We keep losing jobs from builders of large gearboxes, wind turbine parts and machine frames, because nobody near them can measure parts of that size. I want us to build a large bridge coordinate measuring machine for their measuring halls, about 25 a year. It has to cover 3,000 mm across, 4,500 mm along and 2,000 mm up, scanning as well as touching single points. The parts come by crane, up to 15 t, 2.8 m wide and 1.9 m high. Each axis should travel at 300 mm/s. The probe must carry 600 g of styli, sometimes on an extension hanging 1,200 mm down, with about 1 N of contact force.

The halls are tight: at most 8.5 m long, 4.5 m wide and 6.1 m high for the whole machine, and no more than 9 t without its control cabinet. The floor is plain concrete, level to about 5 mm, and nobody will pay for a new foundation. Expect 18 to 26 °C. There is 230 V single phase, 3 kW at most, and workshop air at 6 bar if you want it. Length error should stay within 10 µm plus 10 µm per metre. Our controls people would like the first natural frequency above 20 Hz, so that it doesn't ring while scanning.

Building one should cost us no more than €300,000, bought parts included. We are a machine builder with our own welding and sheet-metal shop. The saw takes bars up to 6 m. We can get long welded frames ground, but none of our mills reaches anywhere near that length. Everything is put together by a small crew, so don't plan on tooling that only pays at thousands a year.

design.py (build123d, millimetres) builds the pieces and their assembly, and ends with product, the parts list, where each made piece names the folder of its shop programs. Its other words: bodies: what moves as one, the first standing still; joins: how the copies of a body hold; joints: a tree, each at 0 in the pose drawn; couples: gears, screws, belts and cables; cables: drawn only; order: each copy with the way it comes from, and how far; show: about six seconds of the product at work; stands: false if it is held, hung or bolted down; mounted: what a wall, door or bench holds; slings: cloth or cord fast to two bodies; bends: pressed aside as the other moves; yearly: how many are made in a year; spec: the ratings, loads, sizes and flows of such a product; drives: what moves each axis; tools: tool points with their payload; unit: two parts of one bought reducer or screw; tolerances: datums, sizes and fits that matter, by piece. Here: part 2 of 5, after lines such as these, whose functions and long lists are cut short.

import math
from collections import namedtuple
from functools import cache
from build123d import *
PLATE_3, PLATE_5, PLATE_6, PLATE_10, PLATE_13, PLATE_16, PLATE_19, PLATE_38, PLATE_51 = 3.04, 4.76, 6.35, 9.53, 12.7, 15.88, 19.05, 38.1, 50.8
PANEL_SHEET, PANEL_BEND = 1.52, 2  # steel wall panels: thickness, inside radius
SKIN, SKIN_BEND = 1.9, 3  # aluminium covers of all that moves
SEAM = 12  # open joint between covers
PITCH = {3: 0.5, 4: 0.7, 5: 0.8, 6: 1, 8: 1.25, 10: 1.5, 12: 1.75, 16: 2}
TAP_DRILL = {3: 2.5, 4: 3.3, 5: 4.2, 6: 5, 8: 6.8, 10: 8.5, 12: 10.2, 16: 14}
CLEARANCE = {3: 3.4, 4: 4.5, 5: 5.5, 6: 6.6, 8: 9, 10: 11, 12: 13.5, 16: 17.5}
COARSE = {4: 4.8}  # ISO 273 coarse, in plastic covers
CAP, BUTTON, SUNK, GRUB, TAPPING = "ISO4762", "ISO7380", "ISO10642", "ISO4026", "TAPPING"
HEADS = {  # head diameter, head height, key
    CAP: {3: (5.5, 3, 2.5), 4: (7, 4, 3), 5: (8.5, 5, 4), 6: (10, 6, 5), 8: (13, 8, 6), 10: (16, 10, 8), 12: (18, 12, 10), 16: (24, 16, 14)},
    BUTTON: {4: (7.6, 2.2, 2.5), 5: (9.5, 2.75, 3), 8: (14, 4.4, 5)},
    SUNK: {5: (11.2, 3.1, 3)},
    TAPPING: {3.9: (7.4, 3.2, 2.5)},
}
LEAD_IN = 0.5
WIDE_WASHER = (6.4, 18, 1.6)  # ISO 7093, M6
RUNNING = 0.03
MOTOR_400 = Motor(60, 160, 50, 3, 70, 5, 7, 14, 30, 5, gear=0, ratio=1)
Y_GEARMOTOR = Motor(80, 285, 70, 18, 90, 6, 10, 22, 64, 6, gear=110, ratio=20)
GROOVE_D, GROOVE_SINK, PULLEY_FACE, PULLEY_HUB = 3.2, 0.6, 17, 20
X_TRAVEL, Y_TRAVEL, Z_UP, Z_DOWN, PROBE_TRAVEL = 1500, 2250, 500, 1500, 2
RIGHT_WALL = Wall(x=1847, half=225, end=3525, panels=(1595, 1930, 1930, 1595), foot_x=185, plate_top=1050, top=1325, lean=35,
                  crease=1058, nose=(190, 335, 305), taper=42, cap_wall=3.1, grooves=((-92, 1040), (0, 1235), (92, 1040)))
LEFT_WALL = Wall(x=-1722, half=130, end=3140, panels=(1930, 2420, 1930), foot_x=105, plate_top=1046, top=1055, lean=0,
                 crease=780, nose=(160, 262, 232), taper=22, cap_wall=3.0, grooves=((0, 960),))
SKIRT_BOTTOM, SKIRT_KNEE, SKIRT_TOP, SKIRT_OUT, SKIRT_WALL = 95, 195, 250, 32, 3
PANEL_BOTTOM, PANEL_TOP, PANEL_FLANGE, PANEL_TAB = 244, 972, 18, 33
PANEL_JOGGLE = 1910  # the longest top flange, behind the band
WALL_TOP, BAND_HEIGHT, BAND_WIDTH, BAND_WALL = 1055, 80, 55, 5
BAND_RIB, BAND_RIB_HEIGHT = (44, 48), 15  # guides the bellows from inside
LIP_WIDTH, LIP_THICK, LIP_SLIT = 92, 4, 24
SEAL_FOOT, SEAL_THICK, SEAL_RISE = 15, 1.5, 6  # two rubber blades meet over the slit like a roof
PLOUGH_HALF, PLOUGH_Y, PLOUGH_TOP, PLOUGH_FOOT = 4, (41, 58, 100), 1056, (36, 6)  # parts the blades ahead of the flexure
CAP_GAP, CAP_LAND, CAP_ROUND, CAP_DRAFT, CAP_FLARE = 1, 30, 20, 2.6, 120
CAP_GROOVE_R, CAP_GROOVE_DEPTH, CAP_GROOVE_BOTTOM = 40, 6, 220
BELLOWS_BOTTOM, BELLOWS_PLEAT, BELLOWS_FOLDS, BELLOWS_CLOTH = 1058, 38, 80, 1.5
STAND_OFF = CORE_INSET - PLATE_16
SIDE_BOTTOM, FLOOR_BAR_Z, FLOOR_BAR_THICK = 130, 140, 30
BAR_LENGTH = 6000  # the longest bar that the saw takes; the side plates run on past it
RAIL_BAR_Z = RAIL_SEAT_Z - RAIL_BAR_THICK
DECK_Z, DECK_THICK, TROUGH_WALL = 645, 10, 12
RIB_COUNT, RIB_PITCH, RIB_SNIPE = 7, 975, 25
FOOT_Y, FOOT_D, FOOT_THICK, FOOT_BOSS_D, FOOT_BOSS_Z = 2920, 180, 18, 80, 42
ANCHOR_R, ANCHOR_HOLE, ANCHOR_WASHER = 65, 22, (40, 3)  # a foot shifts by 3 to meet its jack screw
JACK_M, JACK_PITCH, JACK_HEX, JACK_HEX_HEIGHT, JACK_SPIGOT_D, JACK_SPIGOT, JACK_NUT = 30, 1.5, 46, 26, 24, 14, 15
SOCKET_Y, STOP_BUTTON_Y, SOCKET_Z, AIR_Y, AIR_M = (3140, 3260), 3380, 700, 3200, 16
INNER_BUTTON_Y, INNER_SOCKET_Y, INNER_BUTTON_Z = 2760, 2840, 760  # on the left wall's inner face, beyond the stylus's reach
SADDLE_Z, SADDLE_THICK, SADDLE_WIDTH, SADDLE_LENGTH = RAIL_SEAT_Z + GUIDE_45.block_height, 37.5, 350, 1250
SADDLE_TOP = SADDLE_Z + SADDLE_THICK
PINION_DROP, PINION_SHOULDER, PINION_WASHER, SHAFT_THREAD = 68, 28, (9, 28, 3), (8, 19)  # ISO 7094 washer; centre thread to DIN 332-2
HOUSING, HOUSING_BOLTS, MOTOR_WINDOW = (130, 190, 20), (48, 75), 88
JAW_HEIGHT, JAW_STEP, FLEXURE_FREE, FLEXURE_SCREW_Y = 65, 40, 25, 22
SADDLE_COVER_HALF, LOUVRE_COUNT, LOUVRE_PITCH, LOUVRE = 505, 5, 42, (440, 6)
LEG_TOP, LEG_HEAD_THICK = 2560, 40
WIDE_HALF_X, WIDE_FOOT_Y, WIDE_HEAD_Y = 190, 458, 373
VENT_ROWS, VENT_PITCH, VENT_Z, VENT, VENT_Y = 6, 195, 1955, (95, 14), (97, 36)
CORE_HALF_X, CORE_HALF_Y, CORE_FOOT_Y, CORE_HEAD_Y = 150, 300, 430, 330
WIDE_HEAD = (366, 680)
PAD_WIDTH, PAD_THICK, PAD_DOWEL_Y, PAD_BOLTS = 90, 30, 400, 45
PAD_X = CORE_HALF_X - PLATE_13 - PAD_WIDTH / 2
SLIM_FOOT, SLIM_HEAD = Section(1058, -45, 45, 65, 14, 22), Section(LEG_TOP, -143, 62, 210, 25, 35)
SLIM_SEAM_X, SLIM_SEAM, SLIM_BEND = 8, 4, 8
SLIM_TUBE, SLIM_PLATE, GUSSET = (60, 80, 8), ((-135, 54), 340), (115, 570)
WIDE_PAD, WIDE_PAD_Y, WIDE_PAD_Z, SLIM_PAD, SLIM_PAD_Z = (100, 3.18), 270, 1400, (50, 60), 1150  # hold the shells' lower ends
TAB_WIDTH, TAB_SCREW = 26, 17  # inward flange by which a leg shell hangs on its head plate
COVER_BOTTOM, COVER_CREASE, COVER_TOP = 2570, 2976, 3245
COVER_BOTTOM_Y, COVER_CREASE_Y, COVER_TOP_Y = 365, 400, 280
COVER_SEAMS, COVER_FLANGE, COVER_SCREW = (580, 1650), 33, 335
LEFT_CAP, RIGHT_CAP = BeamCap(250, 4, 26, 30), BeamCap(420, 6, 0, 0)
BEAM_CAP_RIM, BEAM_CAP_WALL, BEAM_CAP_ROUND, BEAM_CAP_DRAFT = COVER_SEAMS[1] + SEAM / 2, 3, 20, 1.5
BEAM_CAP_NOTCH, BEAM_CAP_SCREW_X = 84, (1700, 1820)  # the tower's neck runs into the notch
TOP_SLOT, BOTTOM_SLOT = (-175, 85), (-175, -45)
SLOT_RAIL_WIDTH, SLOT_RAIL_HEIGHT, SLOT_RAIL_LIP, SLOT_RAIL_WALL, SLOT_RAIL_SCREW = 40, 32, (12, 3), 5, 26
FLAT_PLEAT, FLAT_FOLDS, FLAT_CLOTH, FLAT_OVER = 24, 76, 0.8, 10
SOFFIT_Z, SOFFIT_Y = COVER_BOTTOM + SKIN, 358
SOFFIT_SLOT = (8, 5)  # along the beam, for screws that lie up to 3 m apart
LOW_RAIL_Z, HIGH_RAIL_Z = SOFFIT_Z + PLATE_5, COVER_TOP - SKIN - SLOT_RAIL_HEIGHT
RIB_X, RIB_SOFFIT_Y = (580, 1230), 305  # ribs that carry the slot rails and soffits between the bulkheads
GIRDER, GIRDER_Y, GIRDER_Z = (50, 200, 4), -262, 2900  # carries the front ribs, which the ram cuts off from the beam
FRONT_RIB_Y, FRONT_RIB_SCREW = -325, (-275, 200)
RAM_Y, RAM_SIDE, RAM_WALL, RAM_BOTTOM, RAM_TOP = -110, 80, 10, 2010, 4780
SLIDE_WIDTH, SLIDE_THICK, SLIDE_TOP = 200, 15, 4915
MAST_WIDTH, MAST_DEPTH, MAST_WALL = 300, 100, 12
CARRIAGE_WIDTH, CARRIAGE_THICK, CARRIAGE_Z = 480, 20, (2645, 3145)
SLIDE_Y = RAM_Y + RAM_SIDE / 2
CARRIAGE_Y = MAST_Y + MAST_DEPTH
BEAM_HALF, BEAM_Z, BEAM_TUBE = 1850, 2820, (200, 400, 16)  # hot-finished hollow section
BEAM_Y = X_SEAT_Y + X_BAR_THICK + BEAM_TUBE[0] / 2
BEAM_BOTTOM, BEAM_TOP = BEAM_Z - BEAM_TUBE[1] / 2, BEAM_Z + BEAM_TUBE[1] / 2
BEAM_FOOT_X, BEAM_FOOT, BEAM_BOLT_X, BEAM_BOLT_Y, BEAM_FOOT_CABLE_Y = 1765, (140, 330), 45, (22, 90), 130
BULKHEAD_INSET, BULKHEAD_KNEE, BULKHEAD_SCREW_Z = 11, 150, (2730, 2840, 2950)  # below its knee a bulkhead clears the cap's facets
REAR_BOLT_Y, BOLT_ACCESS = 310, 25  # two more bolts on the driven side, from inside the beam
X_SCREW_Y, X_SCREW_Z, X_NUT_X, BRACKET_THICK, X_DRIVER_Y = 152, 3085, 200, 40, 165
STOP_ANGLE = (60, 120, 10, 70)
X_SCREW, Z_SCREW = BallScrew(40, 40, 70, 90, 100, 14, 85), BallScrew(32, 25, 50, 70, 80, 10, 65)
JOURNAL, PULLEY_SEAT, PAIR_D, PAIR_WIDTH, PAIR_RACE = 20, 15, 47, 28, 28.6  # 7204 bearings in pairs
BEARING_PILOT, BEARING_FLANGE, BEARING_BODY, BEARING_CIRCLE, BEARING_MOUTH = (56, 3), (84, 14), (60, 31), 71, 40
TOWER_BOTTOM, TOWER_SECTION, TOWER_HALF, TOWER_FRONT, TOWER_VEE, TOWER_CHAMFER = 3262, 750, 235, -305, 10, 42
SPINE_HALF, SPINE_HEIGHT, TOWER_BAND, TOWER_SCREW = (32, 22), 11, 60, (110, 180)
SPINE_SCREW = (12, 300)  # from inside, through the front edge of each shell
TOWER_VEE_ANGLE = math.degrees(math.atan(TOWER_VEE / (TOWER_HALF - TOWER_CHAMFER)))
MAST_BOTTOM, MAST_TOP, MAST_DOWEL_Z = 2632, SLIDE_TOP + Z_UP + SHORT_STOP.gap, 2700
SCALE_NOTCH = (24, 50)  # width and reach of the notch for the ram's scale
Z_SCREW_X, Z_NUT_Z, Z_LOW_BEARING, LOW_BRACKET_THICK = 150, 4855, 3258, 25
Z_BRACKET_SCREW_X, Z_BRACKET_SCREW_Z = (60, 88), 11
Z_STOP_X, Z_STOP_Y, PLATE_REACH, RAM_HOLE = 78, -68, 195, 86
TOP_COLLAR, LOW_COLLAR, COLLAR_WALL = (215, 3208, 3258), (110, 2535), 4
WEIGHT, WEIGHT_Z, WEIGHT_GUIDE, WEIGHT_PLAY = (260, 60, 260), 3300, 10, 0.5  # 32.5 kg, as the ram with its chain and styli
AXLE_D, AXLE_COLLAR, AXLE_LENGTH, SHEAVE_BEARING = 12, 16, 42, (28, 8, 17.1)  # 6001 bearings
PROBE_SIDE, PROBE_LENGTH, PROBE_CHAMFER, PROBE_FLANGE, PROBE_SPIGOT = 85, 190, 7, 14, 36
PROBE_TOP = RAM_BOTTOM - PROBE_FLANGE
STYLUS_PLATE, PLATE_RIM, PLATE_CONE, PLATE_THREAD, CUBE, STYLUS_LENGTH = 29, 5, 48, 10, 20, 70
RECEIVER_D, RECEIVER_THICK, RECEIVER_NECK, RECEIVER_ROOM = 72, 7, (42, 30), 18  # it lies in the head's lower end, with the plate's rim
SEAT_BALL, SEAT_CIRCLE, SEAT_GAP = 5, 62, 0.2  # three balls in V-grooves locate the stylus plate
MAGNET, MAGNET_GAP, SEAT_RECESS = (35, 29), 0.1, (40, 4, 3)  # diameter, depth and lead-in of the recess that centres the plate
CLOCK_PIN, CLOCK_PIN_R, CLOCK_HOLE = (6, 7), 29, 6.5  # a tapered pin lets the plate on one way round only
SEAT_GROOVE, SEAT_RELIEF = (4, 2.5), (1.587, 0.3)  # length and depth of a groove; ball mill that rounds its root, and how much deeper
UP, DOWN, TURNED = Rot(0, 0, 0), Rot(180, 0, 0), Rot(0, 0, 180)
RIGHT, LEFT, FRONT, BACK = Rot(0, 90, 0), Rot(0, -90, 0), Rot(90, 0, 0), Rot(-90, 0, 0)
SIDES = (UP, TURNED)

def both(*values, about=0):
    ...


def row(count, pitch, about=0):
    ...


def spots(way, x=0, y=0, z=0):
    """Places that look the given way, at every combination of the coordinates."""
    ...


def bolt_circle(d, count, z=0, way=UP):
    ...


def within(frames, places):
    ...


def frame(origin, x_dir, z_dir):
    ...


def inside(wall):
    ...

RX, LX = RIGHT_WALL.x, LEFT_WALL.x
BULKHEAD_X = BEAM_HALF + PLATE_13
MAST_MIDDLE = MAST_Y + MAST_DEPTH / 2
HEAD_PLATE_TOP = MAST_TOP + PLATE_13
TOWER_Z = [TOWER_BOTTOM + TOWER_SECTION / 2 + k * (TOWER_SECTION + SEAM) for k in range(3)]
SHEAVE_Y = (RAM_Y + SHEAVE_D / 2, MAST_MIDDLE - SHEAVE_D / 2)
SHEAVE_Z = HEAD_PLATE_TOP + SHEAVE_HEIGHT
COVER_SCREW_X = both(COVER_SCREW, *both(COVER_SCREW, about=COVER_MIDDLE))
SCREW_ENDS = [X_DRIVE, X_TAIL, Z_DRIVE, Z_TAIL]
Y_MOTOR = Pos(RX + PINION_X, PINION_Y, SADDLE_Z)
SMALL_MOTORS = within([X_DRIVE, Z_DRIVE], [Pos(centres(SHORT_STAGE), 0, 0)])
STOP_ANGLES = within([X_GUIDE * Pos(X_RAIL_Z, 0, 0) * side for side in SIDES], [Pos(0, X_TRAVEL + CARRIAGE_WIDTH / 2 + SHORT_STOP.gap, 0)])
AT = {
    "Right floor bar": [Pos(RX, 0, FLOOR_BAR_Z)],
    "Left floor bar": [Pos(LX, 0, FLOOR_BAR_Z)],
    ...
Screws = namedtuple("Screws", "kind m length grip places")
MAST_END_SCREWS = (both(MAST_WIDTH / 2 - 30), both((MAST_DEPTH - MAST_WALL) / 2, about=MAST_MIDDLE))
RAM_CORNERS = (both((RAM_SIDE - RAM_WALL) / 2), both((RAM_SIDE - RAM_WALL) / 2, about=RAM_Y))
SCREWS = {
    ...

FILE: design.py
    "Housing bolt": Screws(CAP, 10, 55, SADDLE_THICK, within([Y_MOTOR], spots(UP, *map(both, HOUSING_BOLTS), SADDLE_THICK))),
    "Y motor screw": Screws(CAP, 6, 25, Y_GEARMOTOR.ear, within([Y_MOTOR], bolt_circle(Y_GEARMOTOR.circle, 4, Y_GEARMOTOR.ear))),
    "Pinion screw": Screws(BUTTON, SHAFT_THREAD[0], 20, PINION_DROP - Y_GEARMOTOR.shaft_length, within(AT["Pinion washer"], [DOWN])),
    "Motor screw": Screws(CAP, 5, 25, MOTOR_400.ear + PLATE_13, within(SMALL_MOTORS, bolt_circle(MOTOR_400.circle, 4, MOTOR_400.ear))),
    "Pulley grub screw": Screws(GRUB, 4, 5, 0, [at * Pos(shaft / 2 + 7, 0, PULLEY_HUB - 5) * RIGHT for name, shaft in
                                                (("Motor pulley", MOTOR_400.shaft), ("Screw pulley", PULLEY_SEAT)) for at in AT[name]]),
    "Leg bolt": Screws(CAP, 16, 60, PAD_THICK, within(AT["Leg pad"], spots(UP, 0, both(PAD_BOLTS), PAD_THICK))),
    "Frame screw": Screws(CAP, 6, 20, PLATE_10, within(AT["Saddle frame"], spots(BACK, both(PAD_X), 0, SADDLE_TOP + 18))),
    "Saddle cover screw": Screws(BUTTON, 4, 10, SKIN, spots(UP, both(60, 140, about=RX), both(SADDLE_COVER_HALF - PLATE_10 / 2), RIGHT_WALL.top)),
    "Shell screw": Screws(BUTTON, 4, 10, SKIN, spots(UP, both(WIDE_HALF_X - TAB_SCREW, about=RX), row(3, 280), LEG_TOP + SKIN)
                          + spots(UP, (LX + SLIM_HEAD.outer + TAB_SCREW, LX + SLIM_HEAD.inner - TAB_SCREW), both(120), LEG_TOP + SKIN)),
    "Flexure screw": Screws(CAP, 8, 30, PLATE_10 + PLATE_5, within(AT["Flexure clamp"], spots(RIGHT, PLATE_10, both(FLEXURE_SCREW_Y)))),
    "Beam bolt": Screws(CAP, 16, 90, BEAM_BOTTOM - LEG_TOP, within(AT["Beam foot"], spots(UP, both(BEAM_BOLT_X), BEAM_BOLT_Y, BEAM_BOTTOM - LEG_TOP))),
    "Rear beam bolt": Screws(CAP, 16, 100, BEAM_BOTTOM + BEAM_TUBE[2] - LEG_TOP, spots(UP, both(BEAM_BOLT_X, about=BEAM_FOOT_X), REAR_BOLT_Y, BEAM_BOTTOM + BEAM_TUBE[2])),
    "Girder screw": Screws(CAP, 8, 25, PLATE_13, [at for way, x in ((RIGHT, BULKHEAD_X), (LEFT, -BULKHEAD_X)) for at in spots(way, x, FRONT_RIB_SCREW[0], both(FRONT_RIB_SCREW[1], about=GIRDER_Z))]),
    "Bulkhead screw": Screws(CAP, 8, 30, PLATE_13, [at for way, x in ((RIGHT, BULKHEAD_X), (LEFT, -BULKHEAD_X))
                                                   for at in spots(way, x, both((BEAM_TUBE[0] - BEAM_TUBE[2]) / 2, about=BEAM_Y), BULKHEAD_SCREW_Z)]),
    "Stop angle screw": Screws(CAP, 8, 25, STOP_ANGLE[2], within(STOP_ANGLES, spots(UP, both(20), 32, STOP_ANGLE[2]))),
    "Bearing screw": Screws(CAP, 6, 25, PLATE_13, within(SCREW_ENDS[:3], bolt_circle(BEARING_CIRCLE, 4, -PLATE_13, DOWN))),
    "Low bearing screw": Screws(CAP, 6, 35, LOW_BRACKET_THICK, within(SCREW_ENDS[3:], bolt_circle(BEARING_CIRCLE, 4, -LOW_BRACKET_THICK, DOWN))),
    "X nut screw": Screws(CAP, 6, 25, X_SCREW.flange, within(AT["X nut"], bolt_circle(X_SCREW.circle, 4, X_SCREW.flange))),
    "Z nut screw": Screws(CAP, 6, 20, Z_SCREW.flange, within(AT["Z nut"], bolt_circle(Z_SCREW.circle, 4, Z_SCREW.flange))),
    "X bracket screw": Screws(CAP, 8, 35, CARRIAGE_THICK, spots(FRONT, X_NUT_X, CARRIAGE_Y, both(43, about=X_SCREW_Z))),
    "Z bracket screw": Screws(CAP, 8, 30, SLIDE_THICK, spots(BACK, Z_BRACKET_SCREW_X, SLIDE_Y + SLIDE_THICK, both(Z_BRACKET_SCREW_Z, about=Z_NUT_Z))),
    "Low bracket screw": Screws(CAP, 8, 30, 20, spots(RIGHT, MAST_WIDTH / 2 + 20, both(20, about=MAST_MIDDLE), Z_LOW_BEARING - LOW_BRACKET_THICK / 2)),
    "Slot rail screw": Screws(CAP, 5, 16, SLOT_RAIL_WALL, within(AT["Slot rail"], spots(UP, both(BEAM_HALF + PLATE_13 / 2), -SLOT_RAIL_SCREW, SLOT_RAIL_WALL))),
    "Rib screw": Screws(CAP, 5, 16, SLOT_RAIL_WALL, within(AT["Slot rail"], spots(BACK, both(*RIB_X), SLOT_RAIL_WALL - SLOT_RAIL_WIDTH, SLOT_RAIL_HEIGHT / 2))),
    "Soffit screw": Screws(BUTTON, 4, 10, PLATE_5, within(AT["Slot rail"][2:], spots(UP, COVER_SCREW_X, -SLOT_RAIL_SCREW, SLOT_RAIL_HEIGHT + PLATE_5))
                           + spots(DOWN, both(*RIB_X), both(RIB_SOFFIT_Y), SOFFIT_Z)),
    "Cover top screw": Screws(BUTTON, 4, 8, SKIN, within(AT["Slot rail"][:2], spots(UP, COVER_SCREW_X, -SLOT_RAIL_SCREW, SLOT_RAIL_HEIGHT + SKIN))),
    "Beam cap screw": Screws(BUTTON, 4, 10, BEAM_CAP_WALL, within(AT["Slot rail"][:2], spots(UP, both(*BEAM_CAP_SCREW_X), -SLOT_RAIL_SCREW, SLOT_RAIL_HEIGHT + BEAM_CAP_WALL))),
    "Cover bottom screw": Screws(BUTTON, 4, 8, SKIN, spots(DOWN, COVER_SCREW_X, both(COVER_BOTTOM_Y - 18), COVER_BOTTOM)),
    "Mast screw": Screws(CAP, 8, 30, CARRIAGE_THICK, spots(BACK, both(110), CARRIAGE_Y + CARRIAGE_THICK, row(4, 135, 2882))),
    "Mast foot screw": Screws(CAP, 6, 25, PLATE_13, spots(DOWN, *MAST_END_SCREWS, MAST_BOTTOM - PLATE_13)),
    "Mast head screw": Screws(CAP, 6, 25, PLATE_13, spots(UP, *MAST_END_SCREWS, HEAD_PLATE_TOP)),
    "Cheek screw": Screws(CAP, 5, 25, PLATE_13, within(AT["Sheave cheek"], spots(DOWN, 0, both(50), -PLATE_13))),
    "Axle screw": Screws(CAP, 5, 20, PLATE_13, spots(RIGHT, AXLE_LENGTH / 2 + PLATE_13, SHEAVE_Y, SHEAVE_Z) + spots(LEFT, -AXLE_LENGTH / 2 - PLATE_13, SHEAVE_Y, SHEAVE_Z)),
    "Weight guide screw": Screws(CAP, 6, 20, WEIGHT_GUIDE + WIDE_WASHER[2], within(AT["Weight guide washer"], [Pos(0, 0, WIDE_WASHER[2])])),
    "Top collar screw": Screws(BUTTON, 5, 12, COLLAR_WALL, spots(BACK, both(100), CARRIAGE_Y + COLLAR_WALL, HIGH_RAIL_Z + SLOT_RAIL_HEIGHT / 2)),
    "Ram collar screw": Screws(TAPPING, 3.9, 25, PLATE_13, spots(UP, both(LOW_COLLAR[0] - 8), both(48, about=RAM_Y), MAST_BOTTOM)),
    "Tower screw": Screws(BUTTON, 5, 12, SKIN, spots(BACK, both(TOWER_SCREW[0]), CARRIAGE_Y + SKIN, [z for middle in TOWER_Z for z in both(TOWER_SCREW[1], about=middle)])),
    "Spine screw": Screws(CAP, 3, 8, SKIN, within(AT["Tower shell"], within([Pos(0, TOWER_FRONT, 0) * Rot(0, 0, TOWER_VEE_ANGLE)], spots(BACK, SPINE_SCREW[0], SKIN, both(SPINE_SCREW[1]))))),
    "Ram screw": Screws(CAP, 8, 25, SLIDE_THICK, spots(BACK, both(22), SLIDE_Y + SLIDE_THICK, row(2, 60, 4720))),
    "Ram cap screw": Screws(CAP, 5, 25, PLATE_13, spots(UP, *RAM_CORNERS, RAM_TOP + PLATE_13)),
    "Probe flange screw": Screws(CAP, 5, 20, 8, spots(DOWN, *RAM_CORNERS, RAM_BOTTOM - 8)),
    "Probe grub screw": Screws(GRUB, 6, 25, 0, spots(BACK, 0, RAM_Y + PROBE_SPIGOT / 2 + 24, PROBE_TOP + PROBE_FLANGE / 2)),
}
AT |= {name: screws.places for name, screws in SCREWS.items()}

# ---------------------------------------------------------------- Features, for use inside BuildPart

CUT = Mode.SUBTRACT
BELOW, ABOVE = (Align.CENTER, Align.CENTER, Align.MAX), (Align.CENTER, Align.CENTER, Align.MIN)


def block(x, y, z, mode=Mode.ADD):
    """A box between the given limits; a single number is a size about the origin."""
    spans = [both(v / 2) if isinstance(v, (int, float)) else v for v in (x, y, z)]
    with Locations(tuple(sum(span) / 2 for span in spans)):
        Box(*(abs(b - a) for a, b in spans), mode=mode)


def rod(d, z0, z1, mode=Mode.ADD):
    with Locations((0, 0, min(z0, z1))):
        Cylinder(d / 2, abs(z1 - z0), align=ABOVE, mode=mode)


def outline(points, radius=0):
    with BuildSketch() as sketch:
        Polygon(*points, align=None)
        if radius:
            fillet(sketch.vertices(), radius)
    return sketch.sketch


def rounded(width, height, radius, at=(0, 0)):
    with BuildSketch() as sketch:
        with Locations(at):
            RectangleRounded(width, height, radius)
    return sketch.sketch


def slot(length, width, at=(0, 0), angle=0):
    with BuildSketch() as sketch:
        with Locations(at):
            SlotOverall(length, width, rotation=angle)
    return sketch.sketch


def prism(sketch, axis, span, mode=Mode.ADD):
    """Extrudes a sketch along x (drawn in y, z), y (drawn in x, z) or z (drawn in x, y)."""
    low, high = sorted(both(span / 2) if isinstance(span, (int, float)) else span)
    plane, way = {"x": (Plane.YZ.offset(low), (1, 0, 0)), "y": (Plane.XZ.offset(-low), (0, 1, 0)), "z": (Plane.XY.offset(low), (0, 0, 1))}[axis]
    extrude(plane * sketch, high - low, dir=way, mode=mode)


def spin(points, mode=Mode.ADD):
    """Revolves a profile of (radius, z) about z."""
    revolve(Plane.XZ * outline(points), Axis.Z, mode=mode)


def mirrored(points):
    """A whole outline from its right half."""
    return points + [(-x, y) for x, y in reversed(points) if x]


def beside(points, distance):
    """The open line that runs at a distance to the left of this one."""
    ways = [(Vector(*b) - Vector(*a)).normalized() for a, b in zip(points, points[1:])]
    normals = [Vector(-w.Y, w.X) for w in ways]
    shifts = [(a + b) * (distance / (1 + a.dot(b))) for a, b in zip(normals[:1] + normals, normals + normals[-1:])]
    return [(x + s.X, y + s.Y) for (x, y), s in zip(points, shifts)]


def folded(points, thickness=SKIN, radius=SKIN_BEND):
    """The section of a folded sheet, whose metal lies to the left of the line."""
    far = beside(points, thickness)
    with BuildSketch() as sketch:
        Polygon(*points, *far[::-1], align=None)
        for k in range(1, len(points) - 1):
            a, b, c = (Vector(*p) for p in points[k - 1:k + 2])
            inner, outer = (far[k], points[k]) if (b - a).cross(c - b).Z > 0 else (points[k], far[k])
            fillet(sketch.vertices().sort_by_distance((*inner, 0))[0], radius)
            fillet(sketch.vertices().sort_by_distance((*outer, 0))[0], radius + thickness)
    return sketch.sketch


def faceted(faces, inset=0):
    """The convex body behind faces of (point, outward normal), each moved in by the inset."""
    with BuildPart() as body:
        Box(5000, 5000, 5000)
        for point, normal in faces:
            split(bisect_by=Plane(point, z_dir=normal).offset(-inset), keep=Keep.BOTTOM)
    return body.part


def own(piece, places, down=0):
    """Places of the machine in the coordinates of a piece, moved down their own axis."""
    back = AT[piece][0].inverse()
    return [back * place * Pos(0, 0, -down) for place in places]


def drill(places, d, depth):
    with Locations(*places):
        Cylinder(d / 2, depth, align=BELOW, mode=CUT)


def tap(places, m, depth):
    """Blind tapped holes, with the tap drill's run-out and point."""
    r, end = TAP_DRILL[m] / 2, depth + 3 * PITCH[m]
    with BuildPart() as hole:
        spin([(0, 0), (m / 2, 0), (m / 2, -depth), (r, -depth), (r, -end), (0, -end - 0.6 * r)])
    with Locations(*places):
        add(hole.part, mode=CUT)


def clear_for(piece, *names, sizes=CLEARANCE):
    """Clearance holes for sets of screws."""
    for name in names:
        kind, m, _, grip, places = SCREWS[name]
        drill(own(piece, places, -1), sizes[round(m)], grip + 1)
        if kind == SUNK:
            d, height, _ = HEADS[SUNK][m]
            with Locations(*own(piece, places)):
                Cone(m / 2, d / 2, height, align=BELOW, mode=CUT)


def tap_for(piece, *names, through=0):
    """Tapped holes for sets of screws: blind, or through a wall of that thickness."""
    for name in names:
        _, m, length, grip, places = SCREWS[name]
        if through:
            drill(own(piece, places, grip), m, through)
        else:
            tap(own(piece, places, grip), m, math.ceil(length - grip + 1.5 * PITCH[m]))


def seat(d, z0, z1):
    """A bore along z with a lead-in at z1, its mouth."""
    way = math.copysign(LEAD_IN, z1 - z0)
    spin([(0, z0), (d / 2, z0), (d / 2, z1 - way), (d / 2 + LEAD_IN, z1), (0, z1)], CUT)


# ---------------------------------------------------------------- Wall covers


def skirt_section():
    t, back = SKIRT_WALL, -STAND_OFF
    lip, rib, web = 0.3, -PANEL_SHEET - 0.3, PANEL_BOTTOM - t
    return [(lip, SKIRT_TOP), (t, SKIRT_TOP), (SKIRT_OUT, SKIRT_KNEE), (SKIRT_OUT, SKIRT_BOTTOM), (SKIRT_OUT - 12, SKIRT_BOTTOM),
            (SKIRT_OUT - 12, SKIRT_BOTTOM + t), (SKIRT_OUT - t, SKIRT_BOTTOM + t), (SKIRT_OUT - t, SKIRT_KNEE - 1), (4.3, web), (back, web),
            (back, SKIRT_TOP + 32), (back + t, SKIRT_TOP + 32), (back + t, PANEL_BOTTOM), (rib - t, PANEL_BOTTOM), (rib - t, SKIRT_TOP),
            (rib, SKIRT_TOP), (rib, PANEL_BOTTOM), (lip, PANEL_BOTTOM)]


def skirt(name, wall):
    """Extruded skirt with a groove for the panels; two lengths to a side"""
    with BuildPart() as part:
        prism(outline(skirt_section()), "y", wall.end)
        clear_for(name, "Skirt screw")
    return part.part


@cache
def make_right_skirt():
    return skirt("Right skirt", RIGHT_WALL)


@cache
def make_left_skirt():
    return skirt("Left skirt", LEFT_WALL)


def band_section(rib=False):
    """x runs inward from the wall's face, z down from its top."""
    (a, b), t = BAND_RIB, BAND_WALL
    return [(0, 0), *[(a, 0), (a, -BAND_RIB_HEIGHT), (b, -BAND_RIB_HEIGHT), (b, 0)] * rib, (BAND_WIDTH, 0), (BAND_WIDTH, t), (t, t), (t, BAND_HEIGHT), (0, BAND_HEIGHT)]


def band(name, wall, rib=False):
    """Angle along the wall's top edge, which hides the panel screws."""
    with BuildPart() as part:
        prism(outline(band_section(rib)), "y", wall.end)
        clear_for(name, f"{name} screw")
    return part.part


@cache
def make_right_band():
    return band("Right band", RIGHT_WALL, rib=True)


@cache
def make_left_band():
    return band("Left band", LEFT_WALL)


@cache
def make_lip():
    with BuildPart() as part:
        block((0, LIP_WIDTH), LEFT_WALL.end, (0, LIP_THICK))
        drill(own("Lip", AT["Left band screw"], BAND_WALL), CLEARANCE[5], LIP_THICK)
    return part.part


def plough_outline(start):
    """The plough's plan, from y = start to its nose."""
    _, shoulder, nose = PLOUGH_Y
    return outline(mirrored([(PLOUGH_HALF, start), (PLOUGH_HALF, shoulder), (0.6, nose)]))


@cache
def make_lip_seal():
    """Blade that is stuck under a lip. It stands parted round the leg; the opening travels with the ploughs"""
    root, t = LIP_SLIT / 2, SEAL_THICK
    with BuildPart() as part:
        prism(outline([(root + SEAL_FOOT, 0), (root - 1, 0), (0.1, SEAL_RISE), (0.1, SEAL_RISE - t), (root - 1, -t), (root + SEAL_FOOT, -t)]), "y", 2 * LEFT_WALL.end)
        for side in SIDES:
            prism(side * plough_outline(0), "z", 2 * SEAL_RISE, CUT)
    return part.part


def wall_panel(name, width, window=None):
    """Stands in the skirt's groove and is screwed by its joggled top flange. window: width, and middle on the wall"""
    half, tab = (width - SEAM) / 2, PANEL_SHEET - STAND_OFF
    flat = half - PANEL_SHEET - PANEL_BEND - 0.5
    with BuildPart() as part:
        prism(folded([(0, PANEL_BOTTOM), (0, PANEL_TOP), (tab, PANEL_TOP), (tab, PANEL_TOP + PANEL_TAB)], PANEL_SHEET, PANEL_BEND), "y", min(2 * flat, PANEL_JOGGLE))
        block((-PANEL_SHEET, 0), 2 * flat, (PANEL_BOTTOM, PANEL_TOP - PANEL_SHEET - PANEL_BEND - 0.5))
        prism(folded([(0, flat - 10), (0, half), (-PANEL_FLANGE, half)], PANEL_SHEET, PANEL_BEND), "z", (SKIRT_TOP + 40, PANEL_TOP - 12))
        mirror(about=Plane.XZ)
        clear_for(name, "Panel screw")
        if window:  # for sockets and stop buttons
            prism(rounded(window[0], 140, 10, (window[1] - AT[name][0].position.Y, window[2])), "x", 10, CUT)
    return part.part


@cache
def make_wall_panel():
    return wall_panel("Wall panel", RIGHT_WALL.panels[1])


@cache
def make_short_panel():
    return wall_panel("Short panel", RIGHT_WALL.panels[0])


@cache
def make_socket_panel():
    return wall_panel("Socket panel", RIGHT_WALL.panels[0], (330, SOCKET_Y[1], SOCKET_Z))


@cache
def make_front_button_panel():
    return wall_panel("Front button panel", LEFT_WALL.panels[0], (80, -INNER_BUTTON_Y, INNER_BUTTON_Z))


@cache
def make_rear_button_panel():
    return wall_panel("Rear button panel", LEFT_WALL.panels[0], (170, (INNER_BUTTON_Y + INNER_SOCKET_Y) / 2, INNER_BUTTON_Z))


@cache
def make_long_panel():
    return wall_panel("Long panel", LEFT_WALL.panels[1])

def cap_form(wall, inset, back=0):
    """The faceted end of a wall, from its rim at y = 0 outward, with its skin moved in by the inset."""
    low, crease, high = wall.nose
    bottom, draft = SKIRT_BOTTOM + 5, math.tan(math.radians(CAP_DRAFT))
    taper, lean = wall.taper / (crease - CAP_LAND), wall.lean / (wall.top - wall.crease)
    under, over = Vector(0, wall.crease - bottom, low - crease).normalized(), Vector(0, wall.top - wall.crease, crease - high).normalized()
    flanks = [(y, t, k) for y, t in ((PLATE_19, draft), (CAP_LAND, taper)) for k in {0, lean}]
    body = [((0, -100, 0), (0, -1, 0)), ((0, 0, bottom), (0, draft, -1)), ((0, 0, wall.top), (0, draft, 1)), ((0, crease, wall.crease), under), ((0, crease, wall.crease), over)]
    body += [((side * wall.half, y, wall.crease), (side, t, k)) for side in (-1, 1) for y, t, k in flanks]
    run_out, slope = (SKIRT_OUT + taper * (CAP_FLARE - CAP_LAND)) / CAP_FLARE, (SKIRT_OUT - SKIRT_WALL) / (SKIRT_TOP - SKIRT_KNEE)
    flare = [((0, -40, 0), (0, -1, 0)), ((0, CAP_FLARE + 20, 0), (0, 1, 0)), ((0, 0, SKIRT_BOTTOM), (0, draft + 8 / CAP_FLARE, -1)), ((0, 0, SKIRT_TOP + 30), (0, 0, 1))]
    flare += [((side * (wall.half + SKIRT_OUT), 0, SKIRT_KNEE), (side, run_out, k)) for side in (-1, 1) for k in (0, slope)]
    with BuildPart() as core:
        add(faceted(body, CAP_ROUND))
        for x, top in wall.grooves:
            runs = [(under, CAP_GROOVE_BOTTOM, top if top < wall.crease else wall.crease + 150)] + [(over, wall.crease - 150, top)] * (top > wall.crease)
            for normal, z0, z1 in runs:
                a, b = (Vector(x, crease - (z - wall.crease) * normal.Z / normal.Y, z) + normal * (CAP_GROOVE_R - CAP_GROOVE_DEPTH) for z in (z0, z1))
                add(ball_groove(a, b, CAP_GROOVE_R + CAP_ROUND), mode=CUT)
    with BuildPart() as form:
        add(core.part.solid().offset_3d(None, CAP_ROUND - inset))
        add(faceted(flare, 8).solid().offset_3d(None, 8 - inset))
        split(bisect_by=Plane.XZ.offset(back), keep=Keep.BOTTOM)
    return form.part


def ball_groove(a, b, radius):
    length = (b - a).length
    with BuildPart() as tool:
        with BuildSketch(Plane.XZ):
            with Locations((0, length / 2)):
                SlotCenterToCenter(length, 2 * radius, rotation=90)
            split(bisect_by=Plane.YZ)
        revolve(axis=Axis.Z)
    return frame(a, (b - a).cross(Vector(1, 0, 0)) * -1, b - a) * tool.part


def wall_cap(name, wall, screws):
    with BuildPart() as part:
        add(cap_form(wall, 0, -CAP_GAP))
        add(cap_form(wall, wall.cap_wall, 1), mode=CUT)
        clear_for(name, screws)
    return part.part


@cache
def make_right_wall_cap():
    return wall_cap("Right wall cap", RIGHT_WALL, "Right cap screw")


@cache
def make_left_wall_cap():
    return wall_cap("Left wall cap", LEFT_WALL, "Left cap screw")


def hood_line():
    """The outline that bellows and saddle cover share, from the outer foot over the top to the inner one."""
    return mirrored([(RIGHT_WALL.half, 0), (RIGHT_WALL.half - RIGHT_WALL.lean, RIGHT_WALL.top - BELLOWS_BOTTOM)])


@cache
def make_wall_bellows():
    """Pleated cover; its flat end folds carry self-adhesive hook-and-loop tape."""
    length, t = RIGHT_WALL.end - SADDLE_COVER_HALF, BELLOWS_CLOTH
    step = (length - 4 * t) / (2 * BELLOWS_FOLDS)
    ends = [(y, 0, BELLOWS_PLEAT + t) for y in (0, t, length - t, length)]
    pleats = [(2 * t + k * step, depth, depth + t) for k in range(2 * BELLOWS_FOLDS + 1) for depth in [BELLOWS_PLEAT * (1 - k % 2)]]

    def fold(y, outer, inner):
        lines = [[(x, y, z if 0 < k < 3 else 0) for k, (x, z) in enumerate(beside(hood_line(), depth))] for depth in (outer, inner)]
        return Face(Wire.make_polygon(lines[0] + lines[1][::-1]))

    with BuildPart() as part:
        loft([fold(*section) for section in sorted(ends + pleats)], ruled=True, clean=False)
    return part.part


# ---------------------------------------------------------------- Leg covers


@cache
def make_saddle_cover():
    foot, shoulder = hood_line()[:2]
    with BuildPart() as part:
        prism(folded([foot, shoulder, (1, shoulder[1])]), "y", 2 * SADDLE_COVER_HALF)
        prism(rounded(2 * CORE_HALF_X + 6, 2 * CORE_FOOT_Y - 20, 3), "z", (shoulder[1] - 10, shoulder[1]), CUT)
        side = Plane((*[(a + b) / 2 for a, b in zip((foot[0], 0, 0), (shoulder[0], 0, shoulder[1]))],), (0, 1, 0), (shoulder[1], 0, RIGHT_WALL.lean))
        with BuildSketch(side):
            with GridLocations(LOUVRE[0] + 20, LOUVRE_PITCH, 2, LOUVRE_COUNT):
                SlotOverall(*LOUVRE)
        extrude(amount=5, both=True, mode=CUT)
        clear_for("Saddle cover", "Saddle cover screw")
    return part.part


def tapered_shell(low, high, height, radius=SKIN_BEND):
    """A folded sleeve between two outlines with parallel sides; it ends where its top flanges begin to bend."""
    sides = [((*a, 0), Vector(b[0] - a[0], b[1] - a[1], 0).cross(Vector(c[0] - a[0], c[1] - a[1], height))) for a, b, c in zip(low, low[1:] + low[:1], high)]
    with BuildPart() as shell:
        for inset, mode in ((0, Mode.ADD), (SKIN, CUT)):
            ends = [((0, 0, -2 * inset), (0, 0, -1)), ((0, 0, height + SKIN - 8 + 2 * inset), (0, 0, 1))]
            with BuildPart(mode=mode) as form:
                add(faceted(sides + ends, inset))
                fillet([e for e in form.edges() if e.bounding_box().size.Z > height / 2], radius + SKIN - inset)
    return shell.part


def hanging_flange(foot_x, head_x, height, width):
    """The flange that turns in from the top of a leg shell's face and lies on the head plate."""
    side = math.copysign(1, head_x)
    face = [(foot_x + (head_x - foot_x) * z / height, z) for z in (height - 30, height + SKIN)]
    prism(folded([*face, (head_x - side * TAB_WIDTH, height + SKIN)][::int(side)]), "y", width)


def wide_leg_shell(name, vents):
    height = LEG_TOP - RIGHT_WALL.top
    with BuildPart() as part:
        add(tapered_shell(*(mirrored([(WIDE_HALF_X, -y), (WIDE_HALF_X, y)]) for y in (WIDE_FOOT_Y, WIDE_HEAD_Y)), height))
        split(bisect_by=Plane.YZ.offset(SEAM / 2))
        hanging_flange(WIDE_HALF_X, WIDE_HALF_X, height, WIDE_HEAD[1] - 40)
        clear_for(name, "Shell screw")
        if vents:
            spread = row(VENT_ROWS, (VENT_Y[1] - VENT_Y[0]) / (VENT_ROWS - 1), sum(VENT_Y) / 2)
            with BuildSketch(Plane.YZ.offset(WIDE_HALF_X)):
                with Locations(*[(y, z) for half, z in zip(spread, row(VENT_ROWS, VENT_PITCH, VENT_Z - RIGHT_WALL.top)) for y in both(half)]):
                    SlotOverall(*VENT, rotation=90)
            extrude(amount=-SKIN, mode=CUT)
    return part.part


@cache
def make_wide_leg_inner_shell():
    return wide_leg_shell("Wide leg inner shell", vents=True)


@cache
def make_wide_leg_outer_shell():
    return wide_leg_shell("Wide leg outer shell", vents=False)


def slim_leg_shell(name, side):
    def octagon(s):
        front = [(s.outer, s.outer_chamfer - s.half), (s.outer + s.outer_chamfer, -s.half), (s.inner - s.inner_chamfer, -s.half), (s.inner, s.inner_chamfer - s.half)]
        return front + [(x, -y) for x, y in reversed(front)]

    height = SLIM_HEAD.z - SLIM_FOOT.z
    with BuildPart() as part:
        add(tapered_shell(octagon(SLIM_FOOT), octagon(SLIM_HEAD), height, SLIM_BEND))
        split(bisect_by=Plane.YZ.offset(SLIM_SEAM_X + side * SLIM_SEAM / 2), keep=Keep.TOP if side > 0 else Keep.BOTTOM)
        hanging_flange(*((s.inner if side > 0 else s.outer) for s in (SLIM_FOOT, SLIM_HEAD)), height, SLIM_PLATE[1] - 40)
        clear_for(name, "Shell screw")
    return part.part


@cache
def make_slim_leg_inner_shell():
    return slim_leg_shell("Slim leg inner shell", 1)


@cache
def make_slim_leg_outer_shell():
    return slim_leg_shell("Slim leg outer shell", -1)


WIDE_PAD_SIDE = WIDE_HALF_X - SKIN - CORE_HALF_X


@cache
def make_wide_shell_pad():
    """Square tube between core and shell"""
    with BuildPart() as part:
        prism(hollow_section(WIDE_PAD_SIDE, WIDE_PAD_SIDE, WIDE_PAD[1], 1, 0.3), "y", WIDE_PAD[0])
    return part.part


def slim_shell_pad(foot_x, head_x):
    """Wedge between the leg's tube and the sloping shell"""
    side, slope = math.copysign(1, head_x), (head_x - foot_x) / (SLIM_HEAD.z - SLIM_FOOT.z)
    (width, height), back = SLIM_PAD, side * SLIM_TUBE[0] / 2
    face = foot_x + slope * (SLIM_PAD_Z - SLIM_FOOT.z) - side * SKIN * math.hypot(1, slope)
    with BuildPart() as part:
        prism(outline([(back, 0), (face, 0), (face + slope * height, height), (back, height)][::int(side)]), "y", width)
    return part.part


@cache
def make_outer_shell_pad():
    return slim_shell_pad(SLIM_FOOT.outer, SLIM_HEAD.outer)


@cache
def make_inner_shell_pad():
    return slim_shell_pad(SLIM_FOOT.inner, SLIM_HEAD.inner)


# ---------------------------------------------------------------- Beam covers

COVER_HEIGHT = COVER_TOP - COVER_BOTTOM
COVER_LINE = [(COVER_BOTTOM_Y, 0), (COVER_CREASE_Y, COVER_CREASE - COVER_BOTTOM), (COVER_TOP_Y, COVER_HEIGHT)]


def beam_panel(name, side, span):
    """Creased panel on the beam's front (side -1) or rear (side 1), with flanges above and below."""
    line = [(COVER_BOTTOM_Y - COVER_FLANGE, 0), *COVER_LINE, (abs(TOP_SLOT[side > 0]) + 2, COVER_HEIGHT)]
    with BuildPart() as part:
        prism(folded([(side * y, z) for y, z in line][::side]), "x", span)
        clear_for(name, "Cover top screw", "Cover bottom screw")
    return part.part


@cache
def make_front_middle_panel():
    return beam_panel("Front middle panel", -1, 2 * COVER_SEAMS[0] - SEAM)


@cache
def make_rear_middle_panel():
    return beam_panel("Rear middle panel", 1, 2 * COVER_SEAMS[0] - SEAM)


@cache
def make_front_side_panel():
    return beam_panel("Front side panel", -1, COVER_SEAMS[1] - COVER_SEAMS[0] - SEAM)


@cache
def make_rear_side_panel():
    return beam_panel("Rear side panel", 1, COVER_SEAMS[1] - COVER_SEAMS[0] - SEAM)


def beam_cap_form(cap, inset, back=0):
    """The softly faceted end of the beam, from its rim at y = 0 outward, with its skin moved in by the inset. It runs on below the cap's bottom edge."""
    (low, _), (wide, crease), (high, height) = COVER_LINE
    draft, top = math.tan(math.radians(BEAM_CAP_DRAFT)), COVER_HEIGHT - SKIN + BEAM_CAP_WALL
    lower, upper = (low - wide) / crease, (wide - high) / (height - crease)
    body = [((0, -100, 0), (0, -1, 0)), ((0, cap.length, -3 * BEAM_CAP_ROUND), (0, 0.5, -1)), ((0, 0, top), (0, 0, 1))]
    body += [((0, cap.length, crease), (0, 1, lean)) for lean in (-cap.under / crease, cap.over / (height - crease))]
    body += [((side * wide, 0, crease), (side, draft, lean)) for side in (-1, 1) for lean in (lower, upper)]
    if cap.facet:
        body += [((side * (wide - draft * cap.length), cap.length, crease), (side, 1, lower - (cap.under + cap.facet) / crease)) for side in (-1, 1)]
    with BuildPart() as form:
        add(faceted(body, BEAM_CAP_ROUND).solid().offset_3d(None, BEAM_CAP_ROUND - inset))
        split(bisect_by=Plane.XZ.offset(back), keep=Keep.BOTTOM)
    return form.part


def beam_cap_notch(name):
    """Lengthens the top slot; the sketch is closed beyond the rim."""
    (middle,) = own(name, [Pos(0, sum(TOP_SLOT) / 2, 0)])
    return rounded(TOP_SLOT[1] - TOP_SLOT[0] + 4, 2 * BEAM_CAP_NOTCH, 8, (middle.position.X, 0))


def beam_cap(name, cap):
    """Thermoformed hood, open below for the leg. Its top lies on the slot rails."""
    with BuildPart() as part:
        add(beam_cap_form(cap, 0))
        add(beam_cap_form(cap, BEAM_CAP_WALL, 1), mode=CUT)
        split(bisect_by=Plane.XY)
        prism(beam_cap_notch(name), "z", both(10, about=COVER_HEIGHT), CUT)
        clear_for(name, "Beam cap screw", sizes=COARSE)
    return part.part


@cache
def make_left_beam_cap():
    return beam_cap("Left beam cap", LEFT_CAP)


@cache
def make_right_beam_cap():
    return beam_cap("Right beam cap", RIGHT_CAP)


def soffit(name, span):
    with BuildPart() as part:
        prism(rounded(2 * COVER_SEAMS[1] - SEAM, span[1] - span[0], 3, (0, sum(span) / 2)), "z", (0, PLATE_5))
        with BuildSketch(*own(name, AT["Soffit screw"])):
            SlotOverall(*SOFFIT_SLOT)
        extrude(amount=-PLATE_5, mode=CUT)
        tap_for(name, "Cover bottom screw", through=PLATE_5)
    return part.part


@cache
def make_front_soffit():
    return soffit("Front soffit", (-SOFFIT_Y, BOTTOM_SLOT[0]))


@cache
def make_rear_soffit():
    return soffit("Rear soffit", (BOTTOM_SLOT[1], SOFFIT_Y))


def slot_rail_section():
    (lip, thick), w, h, t = SLOT_RAIL_LIP, SLOT_RAIL_WIDTH, SLOT_RAIL_HEIGHT, SLOT_RAIL_WALL
    return ([(-w, 0), (0, 0), (0, thick), (-lip, thick), (-lip, h - thick), (0, h - thick), (0, h), (-w, h)],
            [(t - w, t), (-lip - t, t), (-lip - t, h - t), (t - w, h - t)])


@cache
def make_slot_rail():
    """Extrusion that carries the panels and guides the edge of a flat bellows"""
    outer, hollow = slot_rail_section()
    with BuildPart() as part:
        prism(outline(outer), "x", 2 * BULKHEAD_X + 8)
        prism(outline(hollow), "x", 2 * BULKHEAD_X + 8, CUT)
        clear_for("Slot rail", "Slot rail screw")
        drill(own("Slot rail", AT["Slot rail screw"][:2], SLOT_RAIL_WALL - SLOT_RAIL_HEIGHT), 10, SLOT_RAIL_WALL)
        drill(spots(BACK, both(*RIB_X), SLOT_RAIL_WALL - SLOT_RAIL_WIDTH, SLOT_RAIL_HEIGHT / 2), CLEARANCE[5], SLOT_RAIL_WALL)
        drill(spots(BACK, both(*RIB_X), -SLOT_RAIL_LIP[0], SLOT_RAIL_HEIGHT / 2), 10, SLOT_RAIL_WALL)
        tap_for("Slot rail", "Cover top screw", "Beam cap screw", through=SLOT_RAIL_WALL)
    return part.part


def flat_bellows(length, gap):
    """Pleated strip with hook-and-loop tape on its end folds"""
    t, high = FLAT_CLOTH, FLAT_PLEAT / 2
    ridge = [(t + (length - 2 * t) * k / (2 * FLAT_FOLDS), high - (FLAT_PLEAT - t) * (k % 2)) for k in range(2 * FLAT_FOLDS + 1)]
    with BuildPart() as part:
        prism(outline([(0, -high), (0, high), *ridge, (length, high), (length, -high), (length - t, -high), *[(x, z - t) for x, z in ridge[::-1]], (t, -high)]),
              "y", gap[1] - gap[0] + 2 * FLAT_OVER)
    return part.part


@cache
def make_top_bellows():
    return flat_bellows(BEAM_HALF - TOP_COLLAR[0], TOP_SLOT)


@cache
def make_bottom_bellows():
    return flat_bellows(BEAM_HALF - LOW_COLLAR[0], BOTTOM_SLOT)


# ---------------------------------------------------------------- Tower

TOWER_BACK = CARRIAGE_Y + SKIN


def tower_front(x):
    return TOWER_FRONT + TOWER_VEE * abs(x) / (TOWER_HALF - TOWER_CHAMFER)


def tower_line(start=0):
    """The right half of the tower's outline, from the spine to the back."""
    corner = TOWER_HALF - TOWER_CHAMFER
    return [(start, tower_front(start)), (corner, tower_front(corner)), (TOWER_HALF, tower_front(corner) + TOWER_CHAMFER),
            (TOWER_HALF, TOWER_BACK - TOWER_CHAMFER), (corner, TOWER_BACK), (start, TOWER_BACK)]


@cache
def make_tower_shell():
    with BuildPart() as part:
        prism(folded(tower_line(1)), "z", TOWER_SECTION)
        clear_for("Tower shell", "Tower screw", "Spine screw")
    return part.part


def spine_section():
    return mirrored([(0, TOWER_FRONT), (SPINE_HALF[0], tower_front(SPINE_HALF[0])), (SPINE_HALF[0], TOWER_FRONT - 1), (SPINE_HALF[1], TOWER_FRONT - SPINE_HEIGHT)])


@cache
def make_tower_spine():
    """Raised strip that is bonded and screwed over the joint of two shells."""
    with BuildPart() as part:
        prism(outline(spine_section()), "z", TOWER_SECTION)
        tap_for("Tower spine", "Spine screw")
    return part.part


@cache
def make_tower_band():
    """Spigot behind the open joint between two tower sections."""
    line = beside(tower_line(1), SKIN)
    with BuildPart() as part:
        prism(folded(line[:-1] + [(MAST_WIDTH / 2 + 10, line[-1][1])]), "z", TOWER_BAND)
    return part.part


@cache
def make_tower_lid():
    with BuildPart() as part:
        prism(outline(mirrored(tower_line()[:-1]), SKIN + SKIN_BEND), "z", (0, SKIN))
    return part.part


@cache
def make_top_collar():
    """Neck between beam and tower; the top bellows hook onto its ends."""
    half, low, high = TOP_COLLAR
    front, back = TOP_SLOT[0] + 2, CARRIAGE_Y + COLLAR_WALL
    with BuildPart() as part:
        prism(rounded(2 * half, back - front, 8, (0, (front + back) / 2)), "z", (0, high - low))
        prism(rounded(2 * (half - COLLAR_WALL), back - front - 2 * COLLAR_WALL, 4, (0, (front + back) / 2)), "z", (0, high - low), CUT)
        clear_for("Top collar", "Top collar screw")
    return part.part


def ram_opening(side, radius, notch, reach):
    """The hole that the ram passes, notched for its scale."""
    with BuildSketch() as sketch:
        RectangleRounded(side, side, radius)
        with Locations((reach / 2, 0)):
            RectangleRounded(reach, notch, 2)
    return sketch.sketch


@cache
def make_ram_collar():
    """Hangs through the bottom slot, holds the wiper and draws the bottom bellows."""
    half, height, depth = LOW_COLLAR[0], MAST_BOTTOM - PLATE_13 - LOW_COLLAR[1], BOTTOM_SLOT[1] - BOTTOM_SLOT[0] - 4
    with BuildPart() as part:
        prism(rounded(2 * half, depth, 8), "z", (0, height))
        prism(rounded(2 * (half - COLLAR_WALL), depth - 2 * COLLAR_WALL, 4), "z", (COLLAR_WALL, height), CUT)
        prism(ram_opening(RAM_HOLE, 6, *SCALE_NOTCH), "z", (0, COLLAR_WALL), CUT)
        bosses = own("Ram collar", AT["Ram collar screw"], PLATE_13)
        with Locations(*bosses):
            Cylinder(5.5, 22, align=BELOW)
        drill(bosses, 3.1, 17)
    return part.part


# ---------------------------------------------------------------- Ram and probe


def hollow_section(width, depth, wall, radius, inner_radius):
    with BuildSketch() as sketch:
        RectangleRounded(width, depth, radius)
        RectangleRounded(width - 2 * wall, depth - 2 * wall, inner_radius, mode=CUT)
    return sketch.sketch


@cache
def make_ram():
    """Lapped silicon carbide: six times as stiff as aluminium, with a sixth of its growth. Its threads are bonded inserts"""
    with BuildPart() as part:
        prism(hollow_section(RAM_SIDE, RAM_SIDE, RAM_WALL, 3, 0.5), "z", (0, RAM_TOP - RAM_BOTTOM))
        tap_for("Ram", "Ram screw", "Driver screw", through=RAM_WALL)
        tap_for("Ram", "Ram cap screw", "Probe flange screw")
    return part.part


def chamfered_square(side, corner):
    half = side / 2
    return outline(mirrored([(half - corner, -half), (half, corner - half), (half, half - corner), (half - corner, half)]))


@cache
def make_probe_flange():
    """Located in the ram by a pilot; takes the probe's spigot."""
    top = PROBE_FLANGE + 8
    with BuildPart() as part:
        prism(chamfered_square(PROBE_SIDE, PROBE_CHAMFER - 2), "z", (0, PROBE_FLANGE))
        rod(RAM_SIDE - 2 * RAM_WALL - 0.3, PROBE_FLANGE, top)
        seat(PROBE_SPIGOT, top, 0)
        clear_for("Probe flange", "Probe flange screw")
        drill(own("Probe flange", AT["Probe flange screw"], -6), 9.5, 6)
        drill(own("Probe flange", AT["Probe grub screw"], -1), 6, 28)
    return part.part


PROBE_ROOM, STAGE_SLOTS = 70, ((50, 30, -75, -105), (36, 24, -127, -143))  # head width, neck width, top and bottom of each T-slot


@cache
def make_probe_head():
    with BuildPart() as part:
        prism(chamfered_square(PROBE_SIDE, PROBE_CHAMFER), "z", (-PROBE_LENGTH, 0))
        chamfer(part.faces().sort_by(Axis.Z)[0].edges(), 3)
        rod(PROBE_SPIGOT - 0.04, 0, 20)
        block(20, (PROBE_SPIGOT / 2 - 1, PROBE_SPIGOT), (2, 12), CUT)
        rod(16, 20, 40)
        rod(8, 30, 40, CUT)
        floor = RECEIVER_ROOM - PROBE_LENGTH
        block(PROBE_ROOM, PROBE_ROOM, (floor + 7, -10), CUT)
        rod(RECEIVER_NECK[0] + 3 * PROBE_TRAVEL, floor, floor + 7, CUT)
        rod(RECEIVER_D + 3 * PROBE_TRAVEL, -PROBE_LENGTH, floor, CUT)
    return part.part


@cache
def make_probe_z_stage():
    head, neck, top, bottom = STAGE_SLOTS[0]
    with BuildPart() as part:
        block(PROBE_ROOM - 2 * RUNNING, PROBE_ROOM - 2 * RUNNING, (bottom - 10, top + 30))
        block(head, PROBE_ROOM, (bottom, top), CUT)
        block(neck, PROBE_ROOM, (bottom - 10, bottom), CUT)
    return part.part


@cache
def make_probe_y_stage():
    (head, neck, top, bottom), (next_head, next_neck, next_top, next_bottom) = STAGE_SLOTS
    with BuildPart() as part:
        block(head - 2 * RUNNING, 60, (bottom + RUNNING, top - RUNNING))
        block(neck - 2, 60, (next_top, top - 10))
        block(60, 60, (next_bottom - 7, next_top + 7))
        block(60, next_head, (next_bottom, next_top), CUT)
        block(60, next_neck, (next_bottom - 7, next_bottom), CUT)
    return part.part


@cache
def make_probe_x_stage():
    """Ends in the stylus receiver: three balls, a tapered pin, and a boss round the magnet."""
    head, neck, top, bottom = STAGE_SLOTS[1]
    end = SEAT_GAP + PLATE_RIM - PROBE_LENGTH
    boss, pole = SEAT_RECESS[0] / 2 - 0.2, end - SEAT_GAP - SEAT_RECESS[1] + MAGNET_GAP
    with BuildPart() as part:
        block(50, head - 2 * RUNNING, (bottom + RUNNING, top - RUNNING))
        rod(neck - 2, end, top - 5)
        rod(RECEIVER_NECK[0], end, end + RECEIVER_NECK[1])
        rod(RECEIVER_D, end, end + RECEIVER_THICK)
        spin([(0, end), (boss, end), (boss, pole + 1.2), (boss - 1, pole + 0.2), (0, pole + 0.2)])
        with Locations(*bolt_circle(SEAT_CIRCLE, 3, end - SEAT_GAP - SEAT_GROOVE[1] + SEAT_BALL / math.sqrt(2))):
            Sphere(SEAT_BALL / 2)
        with Locations((CLOCK_PIN_R, 0, end)):
            Cone(1, CLOCK_PIN[0] / 2, CLOCK_PIN[1], align=BELOW)
        rod(MAGNET[0], pole, pole + MAGNET[1], CUT)
    return part.part


@cache
def make_magnet():
    with BuildPart() as part:
        rod(MAGNET[0], 0, MAGNET[1])
    return part.part


STYLUS_PLATE_LINE = [(CUBE / 2, 0), (PLATE_CONE / 2, STYLUS_PLATE - PLATE_RIM), (RECEIVER_D / 2, STYLUS_PLATE - PLATE_RIM), (RECEIVER_D / 2, STYLUS_PLATE)]


@cache
def make_stylus_plate():
    """The magnet draws its three radial V-grooves onto the receiver's balls. It tips at 1.7 N m: 1.4 N on a stylus 1200 long."""
    (length, depth), (d, deeper), (recess, sunk, lead_in) = SEAT_GROOVE, SEAT_RELIEF, SEAT_RECESS
    floor = STYLUS_PLATE - sunk
    with BuildPart() as groove:
        prism(outline([(0, -depth), (depth + 1, 1), (-depth - 1, 1)]), "y", length)
        with Locations(*spots(UP, 0, both(length / 2), -depth)):
            Cone(0, depth + 1, depth + 1, align=ABOVE)
        add(ball_groove(*(Vector(0, y, d / 2 - depth - deeper) for y in both(length / 2)), d / 2))
    with BuildPart() as part:
        spin([(0, 0), *STYLUS_PLATE_LINE, (recess / 2 + lead_in, STYLUS_PLATE), (recess / 2, STYLUS_PLATE - lead_in), (recess / 2, floor), (0, floor)])
        tap([DOWN], 5, PLATE_THREAD)  # stylus thread M5
        drill([Pos(CLOCK_PIN_R, 0, STYLUS_PLATE)], CLOCK_HOLE, PLATE_RIM)
        with Locations(*bolt_circle(SEAT_CIRCLE, 3, STYLUS_PLATE, Rot(0, 0, 90))):
            add(groove.part, mode=CUT)
    return part.part


@cache
def make_stylus_cube():
    with BuildPart() as part:
        Box(CUBE, CUBE, CUBE)
        chamfer(part.edges(), 1)
        drill(own("Stylus cube", AT["Stylus"]), 5, 7)
        rod(5, CUBE / 2, CUBE / 2 + 8)
    return part.part


@cache
def make_stylus():
    with BuildPart() as part:
        spin([(0, -5.5), (2.5, -5.5), (2.5, 0), (5.5, 0), (5.5, 8), (2, 14), (2, STYLUS_LENGTH - 4), (0, STYLUS_LENGTH - 4)])
        with Locations((0, 0, STYLUS_LENGTH - 4)):
            Sphere(4)
    return part.part


# ---------------------------------------------------------------- Feet

FOOT_LINE = [(FOOT_BOSS_D / 2 - 2, FOOT_BOSS_Z), (FOOT_BOSS_D / 2, FOOT_BOSS_Z - 2), (FOOT_BOSS_D / 2, FOOT_THICK), (FOOT_D / 2 - 2, FOOT_THICK), (FOOT_D / 2, FOOT_THICK - 2)]
JACK_TOP = SIDE_BOTTOM - FOOT_BOSS_Z
JACK_CORE = JACK_M - 2.4
JACK_SHANK = [(JACK_CORE / 2, JACK_TOP), (JACK_M / 2, JACK_TOP - 1.2), (JACK_M / 2, JACK_HEX_HEIGHT)]
JACK_RELIEF = 4


@cache
def make_foot():
    with BuildPart() as part:
        spin([(0, FOOT_BOSS_Z), *FOOT_LINE, (FOOT_D / 2, 0), (0, 0)])
        seat(JACK_SPIGOT_D + 0.5, 0, FOOT_BOSS_Z)
        drill(own("Foot", AT["Anchor"][:2]), ANCHOR_HOLE, FOOT_THICK)
    return part.part


@cache
def make_jack_screw():
    """Levels the wall: M30 x 1.5 above, a spigot in the foot below."""
    with BuildPart() as part:
        with BuildSketch():
            RegularPolygon(JACK_HEX / 2, 6, major_radius=False)
        extrude(amount=JACK_HEX_HEIGHT)
        spin([(0, JACK_TOP), *JACK_SHANK, (0, JACK_HEX_HEIGHT)])
        spin([(0, 0), (JACK_SPIGOT_D / 2, 0), (JACK_SPIGOT_D / 2, 1 - JACK_SPIGOT), (JACK_SPIGOT_D / 2 - 1, -JACK_SPIGOT), (0, -JACK_SPIGOT)])
        spin([(JACK_CORE / 2, JACK_HEX_HEIGHT), (JACK_M, JACK_HEX_HEIGHT), (JACK_M, JACK_HEX_HEIGHT + JACK_RELIEF), (JACK_CORE / 2, JACK_HEX_HEIGHT + JACK_RELIEF)], CUT)
    return part.part


def hex_nut(m, across, height):
    with BuildPart() as part:
        with BuildSketch():
            RegularPolygon(across / 2, 6, major_radius=False)
            Circle(m / 2, mode=CUT)
        extrude(amount=height)
    return part.part


@cache
def make_jack_nut():
    return hex_nut(JACK_M, JACK_HEX, JACK_NUT)


@cache
def make_anchor():
    """Floor anchor with its washer and nut; only what stands above the floor is drawn"""
    with BuildPart() as part:
        rod(16, -FOOT_THICK, 34)
        rod(ANCHOR_WASHER[0], 0, ANCHOR_WASHER[1])
        with Locations((0, 0, ANCHOR_WASHER[1])):
            add(hex_nut(16, 24, 13))
    return part.part


# ---------------------------------------------------------------- Wall weldments


def floor_bar(wall):
    with BuildPart() as part:
        block(2 * inside(wall), BAR_LENGTH, (0, FLOOR_BAR_THICK))
    return part.part


@cache
def make_right_floor_bar():
    return floor_bar(RIGHT_WALL)


@cache
def make_left_floor_bar():
    return floor_bar(LEFT_WALL)


def rib(wall, top):
    """Cross wall with its corners sniped for the long welds."""
    half, height, c = inside(wall), top - FLOOR_BAR_Z - FLOOR_BAR_THICK, RIB_SNIPE
    with BuildPart() as part:
        prism(outline(mirrored([(half - c, 0), (half, c), (half, height - c), (half - c, height)])), "y", PLATE_13)
        prism(slot(height / 2, half * 0.8, (0, height / 2), 90), "y", PLATE_13, CUT)
    return part.part


@cache
def make_right_rib():
    return rib(RIGHT_WALL, DECK_Z - DECK_THICK)


@cache
def make_left_rib():
    return rib(LEFT_WALL, RAIL_BAR_Z)


@cache
def make_deck():
    """Closes the right wall's box, and is the floor of the trough in which the Y chain lies."""
    with BuildPart() as part:
        block(2 * inside(RIGHT_WALL), BAR_LENGTH, (-DECK_THICK, 0))
        tap_for("Deck", "Chain screw", "Clamp screw", through=DECK_THICK)
    return part.part


@cache
def make_trough_wall():
    """Carries the inner edge of a rail bar, and guides the Y chain."""
    with BuildPart() as part:
        block(TROUGH_WALL, BAR_LENGTH, (0, RAIL_BAR_Z - DECK_Z))
    return part.part


@cache
def make_bay_floor():
    """Shuts the bay beyond the floor bar from below; sockets and board are reached from above, under the bellows."""
    with BuildPart() as part:
        block(2 * inside(RIGHT_WALL), (0, RIGHT_WALL.end - BAR_LENGTH / 2), (0, PLATE_6))
    return part.part
